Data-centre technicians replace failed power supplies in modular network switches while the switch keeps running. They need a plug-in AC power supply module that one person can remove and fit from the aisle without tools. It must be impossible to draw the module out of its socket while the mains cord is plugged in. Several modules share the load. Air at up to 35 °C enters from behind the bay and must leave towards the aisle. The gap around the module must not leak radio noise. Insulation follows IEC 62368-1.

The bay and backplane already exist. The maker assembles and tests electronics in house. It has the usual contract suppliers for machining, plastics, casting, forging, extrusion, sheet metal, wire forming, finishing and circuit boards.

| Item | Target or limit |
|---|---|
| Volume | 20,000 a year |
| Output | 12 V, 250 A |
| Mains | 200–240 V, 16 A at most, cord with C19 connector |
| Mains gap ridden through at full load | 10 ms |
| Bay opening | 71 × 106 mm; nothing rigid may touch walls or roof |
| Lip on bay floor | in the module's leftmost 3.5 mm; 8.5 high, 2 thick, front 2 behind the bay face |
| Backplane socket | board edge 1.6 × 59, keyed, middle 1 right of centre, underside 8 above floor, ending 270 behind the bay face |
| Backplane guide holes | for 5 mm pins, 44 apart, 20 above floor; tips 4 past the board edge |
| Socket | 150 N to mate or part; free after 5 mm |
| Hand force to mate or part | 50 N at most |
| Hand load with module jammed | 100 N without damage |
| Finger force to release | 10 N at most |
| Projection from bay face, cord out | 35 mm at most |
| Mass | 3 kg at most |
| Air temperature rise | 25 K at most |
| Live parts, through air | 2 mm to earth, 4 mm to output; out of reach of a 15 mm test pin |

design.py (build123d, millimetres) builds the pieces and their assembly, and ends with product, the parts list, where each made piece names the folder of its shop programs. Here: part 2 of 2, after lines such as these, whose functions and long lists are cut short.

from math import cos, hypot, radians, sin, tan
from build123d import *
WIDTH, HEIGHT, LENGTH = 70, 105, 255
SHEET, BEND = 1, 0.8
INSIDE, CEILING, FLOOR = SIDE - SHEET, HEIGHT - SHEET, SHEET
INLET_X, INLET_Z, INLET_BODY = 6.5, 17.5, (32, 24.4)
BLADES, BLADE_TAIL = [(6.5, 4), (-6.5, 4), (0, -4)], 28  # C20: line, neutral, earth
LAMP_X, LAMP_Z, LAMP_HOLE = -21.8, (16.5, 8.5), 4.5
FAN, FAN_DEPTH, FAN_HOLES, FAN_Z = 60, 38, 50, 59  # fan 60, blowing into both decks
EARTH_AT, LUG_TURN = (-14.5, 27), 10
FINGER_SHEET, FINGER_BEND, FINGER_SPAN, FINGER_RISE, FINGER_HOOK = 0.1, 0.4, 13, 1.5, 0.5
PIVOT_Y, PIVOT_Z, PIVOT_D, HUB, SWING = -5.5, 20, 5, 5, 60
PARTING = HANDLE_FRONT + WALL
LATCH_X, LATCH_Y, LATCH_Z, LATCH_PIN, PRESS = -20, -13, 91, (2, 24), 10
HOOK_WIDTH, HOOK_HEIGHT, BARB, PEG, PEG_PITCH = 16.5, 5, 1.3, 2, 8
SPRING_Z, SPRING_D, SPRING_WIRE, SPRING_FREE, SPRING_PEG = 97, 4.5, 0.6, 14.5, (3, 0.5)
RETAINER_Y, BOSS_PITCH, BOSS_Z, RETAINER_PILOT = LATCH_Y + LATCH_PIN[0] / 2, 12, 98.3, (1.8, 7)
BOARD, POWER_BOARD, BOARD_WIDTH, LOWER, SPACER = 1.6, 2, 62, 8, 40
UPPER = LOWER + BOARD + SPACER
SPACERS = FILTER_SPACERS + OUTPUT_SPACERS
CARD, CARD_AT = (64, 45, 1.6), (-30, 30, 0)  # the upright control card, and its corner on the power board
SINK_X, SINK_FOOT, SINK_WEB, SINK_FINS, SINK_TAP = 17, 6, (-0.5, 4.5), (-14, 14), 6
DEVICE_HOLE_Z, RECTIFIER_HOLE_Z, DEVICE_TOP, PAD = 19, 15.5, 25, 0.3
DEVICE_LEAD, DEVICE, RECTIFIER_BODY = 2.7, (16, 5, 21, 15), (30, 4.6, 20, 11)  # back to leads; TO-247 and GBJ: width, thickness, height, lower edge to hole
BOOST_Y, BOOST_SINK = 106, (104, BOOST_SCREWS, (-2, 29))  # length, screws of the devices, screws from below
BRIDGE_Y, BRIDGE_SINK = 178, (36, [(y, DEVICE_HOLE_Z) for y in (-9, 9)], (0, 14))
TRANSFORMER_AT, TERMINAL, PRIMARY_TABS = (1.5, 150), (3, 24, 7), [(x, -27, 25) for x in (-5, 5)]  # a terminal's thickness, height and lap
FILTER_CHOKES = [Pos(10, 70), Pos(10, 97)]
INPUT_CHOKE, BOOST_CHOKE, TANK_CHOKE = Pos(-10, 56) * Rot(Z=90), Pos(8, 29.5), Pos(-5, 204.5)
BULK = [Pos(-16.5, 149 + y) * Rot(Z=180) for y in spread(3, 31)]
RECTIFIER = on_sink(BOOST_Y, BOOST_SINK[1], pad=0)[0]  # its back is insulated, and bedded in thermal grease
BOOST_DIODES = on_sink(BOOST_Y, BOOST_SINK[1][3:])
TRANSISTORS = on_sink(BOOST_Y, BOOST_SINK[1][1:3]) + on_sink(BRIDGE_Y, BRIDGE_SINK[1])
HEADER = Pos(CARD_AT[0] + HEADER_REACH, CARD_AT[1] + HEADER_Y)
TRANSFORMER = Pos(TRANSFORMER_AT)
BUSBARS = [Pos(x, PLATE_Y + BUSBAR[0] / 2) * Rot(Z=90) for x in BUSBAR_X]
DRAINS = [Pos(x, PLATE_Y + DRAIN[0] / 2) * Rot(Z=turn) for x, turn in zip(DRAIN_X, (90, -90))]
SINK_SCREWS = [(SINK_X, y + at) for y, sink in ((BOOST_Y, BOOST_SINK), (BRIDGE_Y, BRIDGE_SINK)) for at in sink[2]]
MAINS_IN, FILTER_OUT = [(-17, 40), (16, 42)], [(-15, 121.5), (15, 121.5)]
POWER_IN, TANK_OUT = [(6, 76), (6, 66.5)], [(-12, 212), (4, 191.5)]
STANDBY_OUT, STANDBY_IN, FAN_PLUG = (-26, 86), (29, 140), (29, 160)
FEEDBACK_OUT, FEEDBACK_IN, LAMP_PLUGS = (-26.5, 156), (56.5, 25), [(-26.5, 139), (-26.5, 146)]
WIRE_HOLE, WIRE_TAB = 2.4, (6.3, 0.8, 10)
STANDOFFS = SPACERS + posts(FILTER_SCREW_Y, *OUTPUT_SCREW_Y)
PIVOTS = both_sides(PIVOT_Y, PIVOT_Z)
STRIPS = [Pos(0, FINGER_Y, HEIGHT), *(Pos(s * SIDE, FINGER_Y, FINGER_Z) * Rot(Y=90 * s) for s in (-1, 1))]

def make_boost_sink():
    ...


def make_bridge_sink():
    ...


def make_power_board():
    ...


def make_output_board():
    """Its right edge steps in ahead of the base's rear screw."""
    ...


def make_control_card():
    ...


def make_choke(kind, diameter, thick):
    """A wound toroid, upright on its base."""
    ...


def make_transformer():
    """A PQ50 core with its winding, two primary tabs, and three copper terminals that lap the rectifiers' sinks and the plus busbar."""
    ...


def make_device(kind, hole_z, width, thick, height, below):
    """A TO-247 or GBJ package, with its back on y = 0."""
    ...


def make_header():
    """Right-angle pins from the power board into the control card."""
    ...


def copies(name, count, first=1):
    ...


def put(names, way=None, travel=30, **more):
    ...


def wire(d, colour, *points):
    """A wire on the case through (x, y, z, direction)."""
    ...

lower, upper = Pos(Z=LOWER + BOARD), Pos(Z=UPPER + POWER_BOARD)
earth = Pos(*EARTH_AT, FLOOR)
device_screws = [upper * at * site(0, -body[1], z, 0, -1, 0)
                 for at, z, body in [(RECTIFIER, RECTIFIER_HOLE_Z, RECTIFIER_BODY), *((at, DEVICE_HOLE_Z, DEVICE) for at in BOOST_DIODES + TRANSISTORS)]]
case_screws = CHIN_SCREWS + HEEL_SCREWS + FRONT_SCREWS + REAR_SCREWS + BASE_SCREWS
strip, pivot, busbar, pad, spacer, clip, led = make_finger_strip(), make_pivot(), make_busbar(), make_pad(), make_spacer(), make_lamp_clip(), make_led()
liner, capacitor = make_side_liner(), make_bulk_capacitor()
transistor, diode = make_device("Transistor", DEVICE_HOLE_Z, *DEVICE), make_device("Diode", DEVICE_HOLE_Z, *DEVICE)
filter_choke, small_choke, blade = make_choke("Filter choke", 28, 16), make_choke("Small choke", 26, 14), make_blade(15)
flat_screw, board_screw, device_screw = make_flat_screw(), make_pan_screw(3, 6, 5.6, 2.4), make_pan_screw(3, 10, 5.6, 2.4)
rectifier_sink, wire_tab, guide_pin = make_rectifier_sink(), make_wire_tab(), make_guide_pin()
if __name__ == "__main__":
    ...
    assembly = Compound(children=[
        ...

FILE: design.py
        *[lower * at * filter_choke for at in FILTER_CHOKES],  # Filter choke
        *[lower * Pos(at) * wire_tab for at in FILTER_OUT],  # Wire tab
        Pos(Z=LOWER) * make_output_board(),  # Output board-1
        lower * TRANSFORMER * make_transformer(),  # Transformer-1
        *[lower * at * busbar for at in BUSBARS],  # Busbar
        *[lower * at * rectifier_sink for at in DRAINS],  # Rectifier heat sink
        Pos(Z=UPPER) * make_power_board(),  # Power board-1
        upper * INPUT_CHOKE * small_choke,  # Input choke-1
        upper * BOOST_CHOKE * make_choke("Boost choke", 42, 22),  # Boost choke-1
        upper * TANK_CHOKE * small_choke,  # Resonant choke-1
        *[upper * at * capacitor for at in BULK],  # Bulk capacitor
        upper * Pos(SINK_X, BOOST_Y) * make_boost_sink(),  # Boost heat sink-1
        upper * Pos(SINK_X, BRIDGE_Y) * make_bridge_sink(),  # Bridge heat sink-1
        upper * RECTIFIER * make_device("Rectifier", RECTIFIER_HOLE_Z, *RECTIFIER_BODY),  # Rectifier-1
        *[upper * at * diode for at in BOOST_DIODES],  # Boost diode
        *[upper * at * transistor for at in TRANSISTORS],  # Transistor
        *[upper * at * pad for at in BOOST_DIODES + TRANSISTORS],  # Thermal pad
        *[at * device_screw for at in device_screws],  # Device screw
        upper * HEADER * make_header(),  # Header-1
        upper * Pos(CARD_AT) * Plane.YZ.location * make_control_card(),  # Control card-1
    ])

    X, Y, Z, LEFT, FRONT, BELOW = (1, 0, 0), (0, 1, 0), (0, 0, 1), (-1, 0, 0), (0, -1, 0), (0, 0, -1)
    case_metal = {"material": "galvanised steel DX51D", "finish": "zinc steel"}
    board = {"material": "FR4", "finish": "black"}
    barrier = {"material": "PC V0", "finish": "black plastic"}
    sink = {"material": "aluminium 6063-T6", "finish": "aluminium"}
    inlet_unit = "IEC 60320 C20 snap-in inlet 250 V 16 A"
    fan_unit = "fan 60 x 38 12 V 18 W 60 CFM 500 Pa"
    devices = copies("Boost diode", len(BOOST_DIODES)) + copies("Transistor", len(TRANSISTORS))
    large = ["Input choke-1", "Boost choke-1", "Resonant choke-1", *copies("Bulk capacitor", len(BULK))]
    plates = copies("Busbar", 2) + copies("Rectifier heat sink", 2)

    def screwed_on(first, count):
        """Steps for devices on a heat sink: pad, device, screw."""
        return [put(names, X) for names in (copies("Thermal pad", count, first), devices[first - 1:][:count], copies("Device screw", count, first + 1))]

    def by_way(numbers):
        """One step for the case screws that go in the same way."""
        ways = {}
        for k in numbers:
            ways.setdefault(tuple(round(v) for v in (case_screws + PIVOTS)[k - 1].z_axis.direction), []).append(f"Case screw-{k}")
        return [put(names, way, 10) for way, names in ways.items()]

    # Wiring; every plug and tab is reached from the open sides before the cover goes on
    # The grey cables have three and eight cores; plugs, ties and the sleeved receptacles on the tabs are left out
    deck, plug, tabs, gutter = LOWER + BOARD, LOWER + BOARD + 5.5, [(INLET_X + x, BLADE_TAIL, INLET_Z + z, Y) for x, z in BLADES], 2.7 - INSIDE
    lug = earth * Rot(Z=LUG_TURN) * Pos(13.5, 0, 3.2)
    primary = [(lower * TRANSFORMER * Pos(at)).position for at in PRIMARY_TABS]
    card_plug = upper * Pos(CARD_AT) * Pos(CARD[2] + 2.5, FEEDBACK_IN[0] + 6, FEEDBACK_IN[1] + 7)

    cables = [
        wire(3.4, "brown", tabs[0], (0, 38, 32, LEFT), (*MAINS_IN[0], deck, BELOW)),
        wire(3.4, "blue", tabs[1], (9, 34, 18, X), (*MAINS_IN[1], deck, BELOW)),
        wire(3.4, "green", tabs[2], (3.5, 33, 7, BELOW), (*lug.position, tuple(-lug.x_axis.direction))),
        *[wire(3.4, colour, (*a, deck + WIRE_TAB[2], Z), (*a, 32, Z), ((a[0] + b[0]) / 2, 106, UPPER - 6.5, FRONT), (*b, UPPER, Z)) for colour, a, b in zip(("brown", "blue"), FILTER_OUT, POWER_IN)],
        *[wire(3.4, "white", (*a, UPPER, BELOW), (b.X, a[1] - 9, UPPER - 4, FRONT), (b.X, b.Y, UPPER - 4, FRONT), (b.X, b.Y - 7, UPPER - 9, BELOW), (*b, Y)) for a, b in zip(TANK_OUT, primary)],
        wire(2.5, "grey", (STANDBY_OUT[0] + 2, STANDBY_OUT[1], plug, Z), (-14, 86, 36, X), (8, 85, 36, X), (-gutter, 100, 33, Y), (STANDBY_IN[0], STANDBY_IN[1] + 2, plug, BELOW)),
        wire(2.5, "grey", (FEEDBACK_OUT[0], FEEDBACK_OUT[1] + 7, plug, Z), (gutter, 148, 40, FRONT), (gutter, 112, 40, FRONT), (gutter - 1, 102, UPPER, Z), (gutter, 102, 76, Z), (*card_plug.position, FRONT)),
        *[wire(1, colour, (FAN_PLUG[0], FAN_PLUG[1] + 2 * k, plug, Z), (FAN_PLUG[0], 185, 36 - 1.3 * k, Y), (FAN_PLUG[0], LENGTH - SHEET - FAN_DEPTH, 42 - 1.3 * k, Y))
          for k, colour in enumerate(("black", "red", "yellow", "blue"))],
        *[wire(1, colour, (LAMP_X + 2.5 * k - 1.25, 9, z, Y), (-20, 23, 20 + z / 3 + 1.3 * k, Y), (gutter, 48, 26 + z / 3 + 1.3 * k, Y), (gutter, 126, 26 + z / 3 + 1.3 * k, Y), (x, y + 2 * k, plug, BELOW))
          for z, (x, y) in zip(LAMP_Z, LAMP_PLUGS) for k, colour in enumerate(("black", "red"))],
    ]

    product = {
        "name": "Hot-swap 3000 W AC power supply module",
        "yearly": 20000,
        "pieces": {
            "Base": {"folder": "base", **case_metal},
            "Cover": {"folder": "cover", **case_metal},
            "Front panel": {"folder": "front_panel", **case_metal},
            "Rear panel": {"folder": "rear_panel", **case_metal},
            "Finger strip": {"folder": "finger_strip", "material": "stainless spring steel 301", "finish": "stainless steel", "flexible": True},
            "Rating label": {"folder": "rating_label", "material": "PET", "finish": "white plastic"},
            "Warning label": {"folder": "warning_label", "material": "PET", "finish": "white plastic"},
            "Seal label": {"folder": "seal_label", "material": "PET", "finish": "light grey plastic"},
            "Floor liner": {"folder": "floor_liner", **barrier},
            "Roof liner": {"folder": "roof_liner", **barrier},
            "Side liner": {"folder": "side_liner", **barrier},
            "Handle": {"folder": "handle", "material": "zinc", "finish": "black paint"},
            "Pivot": {"folder": "pivot", "material": "cold-heading steel C10C", "finish": "zinc steel"},
            "Button": {"folder": "button", "material": "PC-ABS V0", "finish": "#e8122d plastic", "set": True},
            "Latch hook": {"folder": "latch_hook", "material": "steel DC01", "finish": "blackened steel"},
            "Retainer": {"folder": "retainer", "material": "steel C45", "finish": "blackened steel"},
            "Latch spring": {"folder": "latch_spring", "material": "spring steel", "finish": "steel"},
            "Boost heat sink": {"folder": "boost_sink", **sink},
            "Bridge heat sink": {"folder": "bridge_sink", **sink},
            "Busbar": {"folder": "busbar", "material": "copper", "finish": "tin"},
            "Rectifier heat sink": {"folder": "rectifier_sink", "material": "copper", "finish": "tin"},
            "Filter board": {"folder": "filter_board", **board},
            "Power board": {"folder": "power_board", **board},
            "Output board": {"folder": "output_board", **board},
            "Control card": {"folder": "control_card", **board},
            "Case screw": {"bought": "undercut flat-head screw M3x4, head 4.8 x 0.9, cross recess, locking patch", "material": "steel", "finish": "zinc steel", "grams": 0.25,
                           "threads": [{"male": True, "d": 3, "pitch": 0.5, "from": [0, 0, -1], "to": [0, 0, -4]}]},
            "Board screw": {"bought": "ISO7045 M3x6"},  # these two with a locking patch
            "Device screw": {"bought": "ISO7045 M3x10"},
            "Retainer screw": {"bought": "TAPPING 2.2x6.5"},
            "Fan screw": {"bought": "TAPPING 4.8x13"},
            "Wave washer": {"bought": "wave spring washer 5.3 x 10 x 0.3, two waves, 1.1 high when free", "material": "spring steel", "finish": "blackened steel", "grams": 0.2, "flexible": True},
            "Latch pin": {"bought": "ISO2338 2x24"},
            "Guide pin": {"bought": "self-clinching tapered pilot pin 5 x 20", "material": "stainless steel 304", "finish": "stainless steel", "grams": 3},
            "Wire tab": {"bought": "quick-connect board tab 6.3 x 0.8, 20 A", "material": "brass", "finish": "tin", "grams": 0.5},

            "Standoff": {"bought": "STANDOFF M3x8"},
            "Spacer": {"bought": "hexagon spacer M3 x 40, male and female", "material": "brass", "finish": "nickel", "grams": 8,
                       "threads": [{"male": True, "d": 3, "pitch": 0.5, "from": [0, 0, 0], "to": [0, 0, -6]},
                                   {"male": False, "d": 3, "pitch": 0.5, "from": [0, 0, SPACER], "to": [0, 0, SPACER - 8]}]},
            "Earth stud": {"bought": "STUD M4x10"},
            "Earth nut": {"bought": "ISO4032 M4"},
            "Toothed washer": {"bought": "toothed lock washer DIN 6798 for M4", "material": "steel", "finish": "zinc steel", "grams": 0.2},
            "Earth lug": {"bought": "crimp ring terminal for M4, 2.5 mm2", "material": "copper", "finish": "tin", "grams": 1},
            "Inlet": {"bought": inlet_unit, "material": "PA6 V0", "finish": "black plastic", "grams": 12},
            "Inlet pin": {"bought": inlet_unit, "material": "brass", "finish": "nickel", "grams": 2},
            "Inlet earth pin": {"bought": inlet_unit, "material": "brass", "finish": "nickel", "grams": 2},
            "LED clip": {"bought": "snap-in panel clip for a 3 mm LED", "material": "PA6 V0", "finish": "black plastic", "grams": 0.1, "flexible": True},
            "Fault LED": {"bought": "amber 3 mm indicator LED 2 V 0.02 W", "material": "epoxy", "grams": 0.1, "finish": "#6b4a14 plastic"},
            "Power LED": {"bought": "green 3 mm indicator LED 2 V 0.02 W", "material": "epoxy", "grams": 0.1, "finish": "#1f5a2a plastic"},
            "Fan": {"bought": fan_unit, "material": "PBT-GF30 V0", "finish": "black plastic", "grams": 95},
            "Fan impeller": {"bought": fan_unit, "material": "PBT-GF30 V0", "finish": "black plastic", "grams": 35},
            "Filter choke": {"bought": "common-mode choke 2 x 1.5 mH 16 A, 3 W", "material": "copper", "finish": "#2e170b paint", "grams": 45},
            "Input choke": {"bought": "toroidal choke 30 uH 16 A, 2 W", "material": "copper", "finish": "#2e170b paint", "grams": 35},
            "Boost choke": {"bought": "toroidal boost choke 250 uH 16 A, 14 W", "material": "copper", "finish": "#2e170b paint", "grams": 150},
            "Resonant choke": {"bought": "litz resonant choke 5 uH 20 A, 5 W", "material": "copper", "finish": "#2e170b paint", "grams": 35},
            "Transformer": {"bought": "PQ50/32 transformer 16:1:1, 35 uH, reinforced insulation, 25 W loss", "material": "ferrite", "finish": "dark grey plastic", "grams": 290},
            "Bulk capacitor": {"bought": "snap-in electrolytic capacitor 560 uF 450 V, 30 x 45", "material": "aluminium", "finish": "black plastic", "grams": 50},
            "Rectifier": {"bought": "GBJ bridge rectifier 800 V 50 A, 22 W", "material": "epoxy", "finish": "black plastic", "grams": 7},
            "Boost diode": {"bought": "TO-247 SiC diode 650 V 20 A, 6 W", "material": "epoxy", "finish": "black plastic", "grams": 6},
            "Transistor": {"bought": "TO-247 MOSFET 650 V 25 mohm, 9 W", "material": "epoxy", "finish": "black plastic", "grams": 6},
            "Thermal pad": {"bought": "insulating thermal pad for TO-247, 0.3 mm", "material": "polyimide", "finish": "grey plastic", "grams": 0.3},
            "Header": {"bought": "right-angle pin header, 2.54 pitch, 13 ways with two pins pulled", "material": "brass", "finish": "black plastic", "grams": 2},
        },
        "bodies": {
            "case": ["Base-1"],
            "handle": ["Handle-1", "Latch pin-1", "Latch spring-1", "Retainer-1", *copies("Retainer screw", 2)],
            "latch": ["Latch hook-1", "Button-1"],
            "impeller": ["Fan impeller-1"],
        },
        "joins": [
            *[[c, "Base-1", "press"] for c in copies("Standoff", len(STANDOFFS)) + ["Earth stud-1"]],  # self-clinched: the sheet flows into their undercut
            *[[c, "Cover-1", "snap"] for c in copies("Finger strip", len(STRIPS))],
            *[[c, "Cover-1", "glue"] for c in ("Rating label-1", "Warning label-1", "Seal label-1", "Roof liner-1", *copies("Side liner", 2))],
            ["Floor liner-1", "Base-1", "glue"],
            *[[c, "Rear panel-1", "press"] for c in copies("Guide pin", 2)],
            ["Button-1", "Latch hook-1", "stake"],
            *[[c, "Front panel-1", "snap"] for c in ["Inlet-1", *copies("LED clip", 2)]],
            ["Fault LED-1", "LED clip-1", "snap"], ["Power LED-1", "LED clip-2", "snap"],
            *[[c, "Filter board-1", "solder"] for c in copies("Filter choke", 2) + copies("Wire tab", 2)],
            *[[c, "Output board-1", "solder"] for c in ["Transformer-1", *plates]],
            *[["Transformer-1", c, "solder"] for c in ["Busbar-1", *copies("Rectifier heat sink", 2)]],
            *[[c, "Power board-1", "solder"] for c in [*devices, *large, "Rectifier-1", "Header-1"]],
            ["Header-1", "Control card-1", "solder"],
            *[[c, "Filter board-1", "glue"] for c in copies("Filter choke", 2)],  # silicone under the heavy parts spares their leads
            *[[c, "Power board-1", "glue"] for c in [*large, "Control card-1"]], ["Transformer-1", "Output board-1", "glue"],
        ],
        "joints": [
            {"name": "handle", "type": "hinge", "on": "case", "moves": "handle", "at": [0, PIVOT_Y, PIVOT_Z], "axis": X, "range": [0, SWING],
             "after": {"button": PRESS}, "holds_by": ["Wave washer-1", "Handle-1"]},  # both washers press, and the latch holds it shut
            {"name": "button", "type": "hinge", "on": "handle", "moves": "latch", "at": [LATCH_X, LATCH_Y, LATCH_Z], "axis": LEFT, "range": [0, PRESS]},
            {"name": "fan", "type": "hinge", "on": "case", "moves": "impeller", "at": [0, LENGTH - FAN_DEPTH / 2, FAN_Z], "axis": Y},
        ],
        "stops": [
            {"joint": "handle", "at": 0, "between": ["Handle-1", "Front panel-1"]},
            {"joint": "handle", "at": SWING, "between": ["Handle-1", "Cover-1"]},
            {"joint": "button", "at": 0, "between": ["Latch hook-1", "Handle-1"]},
            {"joint": "button", "at": PRESS, "between": ["Button-1", "Handle-1"]},
        ],
        "springs": [{"copy": "Latch spring-1", "from": ["latch", [LATCH_X, PARTING + SHEET, SPRING_Z]], "to": ["handle", [LATCH_X, RETAINER_Y, SPRING_Z]]}],
        "cables": cables,
        "order": [
            put("Base-1"),
            put(copies("Standoff", len(STANDOFFS)) + ["Earth stud-1"], BELOW, 15),
            put("Floor liner-1", Z),
            {"group": "filter", "steps": [put("Filter board-1"), put(copies("Filter choke", 2) + copies("Wire tab", 2), Z)]},
            put("@filter", Z),
            {"group": "output", "steps": [put("Output board-1"), put(plates, Z), put("Transformer-1", Z, 40)]},
            put("@output", Z),
            put(copies("Board screw", 6) + copies("Spacer", len(SPACERS)), Z, 50),
            put("Toothed washer-1", Z), put("Earth lug-1", Z), put("Earth nut-1", Z),
            {"group": "front", "steps": [
                put("Front panel-1"), put(["Inlet-1", *copies("Inlet pin", 2), "Inlet earth pin-1"], FRONT, 35),
                put(copies("LED clip", 2), FRONT), put(["Fault LED-1", "Power LED-1"], Y, 40)]},
            {"group": "power", "steps": [
                put("Power board-1"),
                {"group": "boost", "steps": [put("Boost heat sink-1"), put("Rectifier-1", X), put("Device screw-1", X), *screwed_on(1, 4)]}, put("@boost", Z),
                {"group": "bridge", "steps": [put("Bridge heat sink-1"), *screwed_on(5, 2)]}, put("@bridge", Z),
                put(copies("Board screw", len(SINK_SCREWS), 7 + len(SPACERS)), BELOW),
                put(large, Z, 60),
                {"group": "control", "steps": [put("Control card-1"), put("Header-1", X)]}, put("@control", Z, 60)]},
            put("@power", Z, 60),
            put(copies("Board screw", len(SPACERS), 7), Z, 60),
            put("@front", FRONT, 40),
            {"group": "rear", "steps": [put("Rear panel-1"), put(copies("Guide pin", 2), FRONT), put(["Fan-1", "Fan impeller-1"], FRONT), put(copies("Fan screw", 4), Y)]},
            put("@rear", Y, 60),
            *by_way(range(1, 5)),
            {"group": "cover", "steps": [
                put("Cover-1"), put(["Roof liner-1", *copies("Side liner", 2)], BELOW, 110),
                put("Finger strip-1", Z), put("Finger strip-2", LEFT), put("Finger strip-3", X)]},
            put("@cover", Z, 110),
            *by_way(range(5, len(case_screws) + 1)),
            {"group": "handle", "steps": [
                put("Handle-1"), put("Pivot-1", X, 8), put("Pivot-2", LEFT, 8), put("Wave washer-1", LEFT), put("Wave washer-2", X),
                {"group": "latch", "steps": [put("Latch hook-1"), put("Button-1", FRONT), put("Latch pin-1", X)]}, put("@latch", Y, 40),
                put("Latch spring-1", Y), put("Retainer-1", Y), put(copies("Retainer screw", 2), Y)]},
            put("@handle", path=[[0, 0, -BARB - 0.3], [0, -50, 0]]),
            *by_way(len(case_screws) + k for k in (1, 2)),
            put(["Rating label-1", "Warning label-1"], Z), put("Seal label-1", LEFT),
        ],
        "show": [
            {"move": {"button": PRESS}, "seconds": 0.5},
            {"move": {"handle": SWING}, "seconds": 1.3},
            {"move": {"handle": 0}, "seconds": 1.3},
            {"move": {"button": 0}, "seconds": 0.4},
            {"light": True, "seconds": 0.5},
            {"move": {"fan": 2160}, "seconds": 2, "steady": True},
        ],
        "stands": False,
        "mounted": ["Base-1", "Cover-1"],  # they slide in the bay, and the toes hold them there
        "part_of": "modular network switch",
        "spec": {
            "size": [WIDTH + 2 * FINGER_RISE, 303, HEIGHT + FINGER_RISE], "grams": 2600, "volts": 230, "watts": 3000,
            "mates": [["Inlet-1", "C20"], ["Fan-1", "fan 60"], ["Rear panel-1", "fan 60 seat"]],
            "swap": {"pull": FRONT, "grip": "Handle-1", "release": "button", "tools": False},
            "air": {"in": Y, "watts": 200, "rise": 20},
            "loads": [{"joint": "handle", "newtons": 100}],
            "amps": {"Busbar-1": 250, "Busbar-2": 250, "Rectifier heat sink-1": 196, "Rectifier heat sink-2": 196},
            "live": {"Boost heat sink-1": 400, "Bridge heat sink-1": 400},
        },
    }
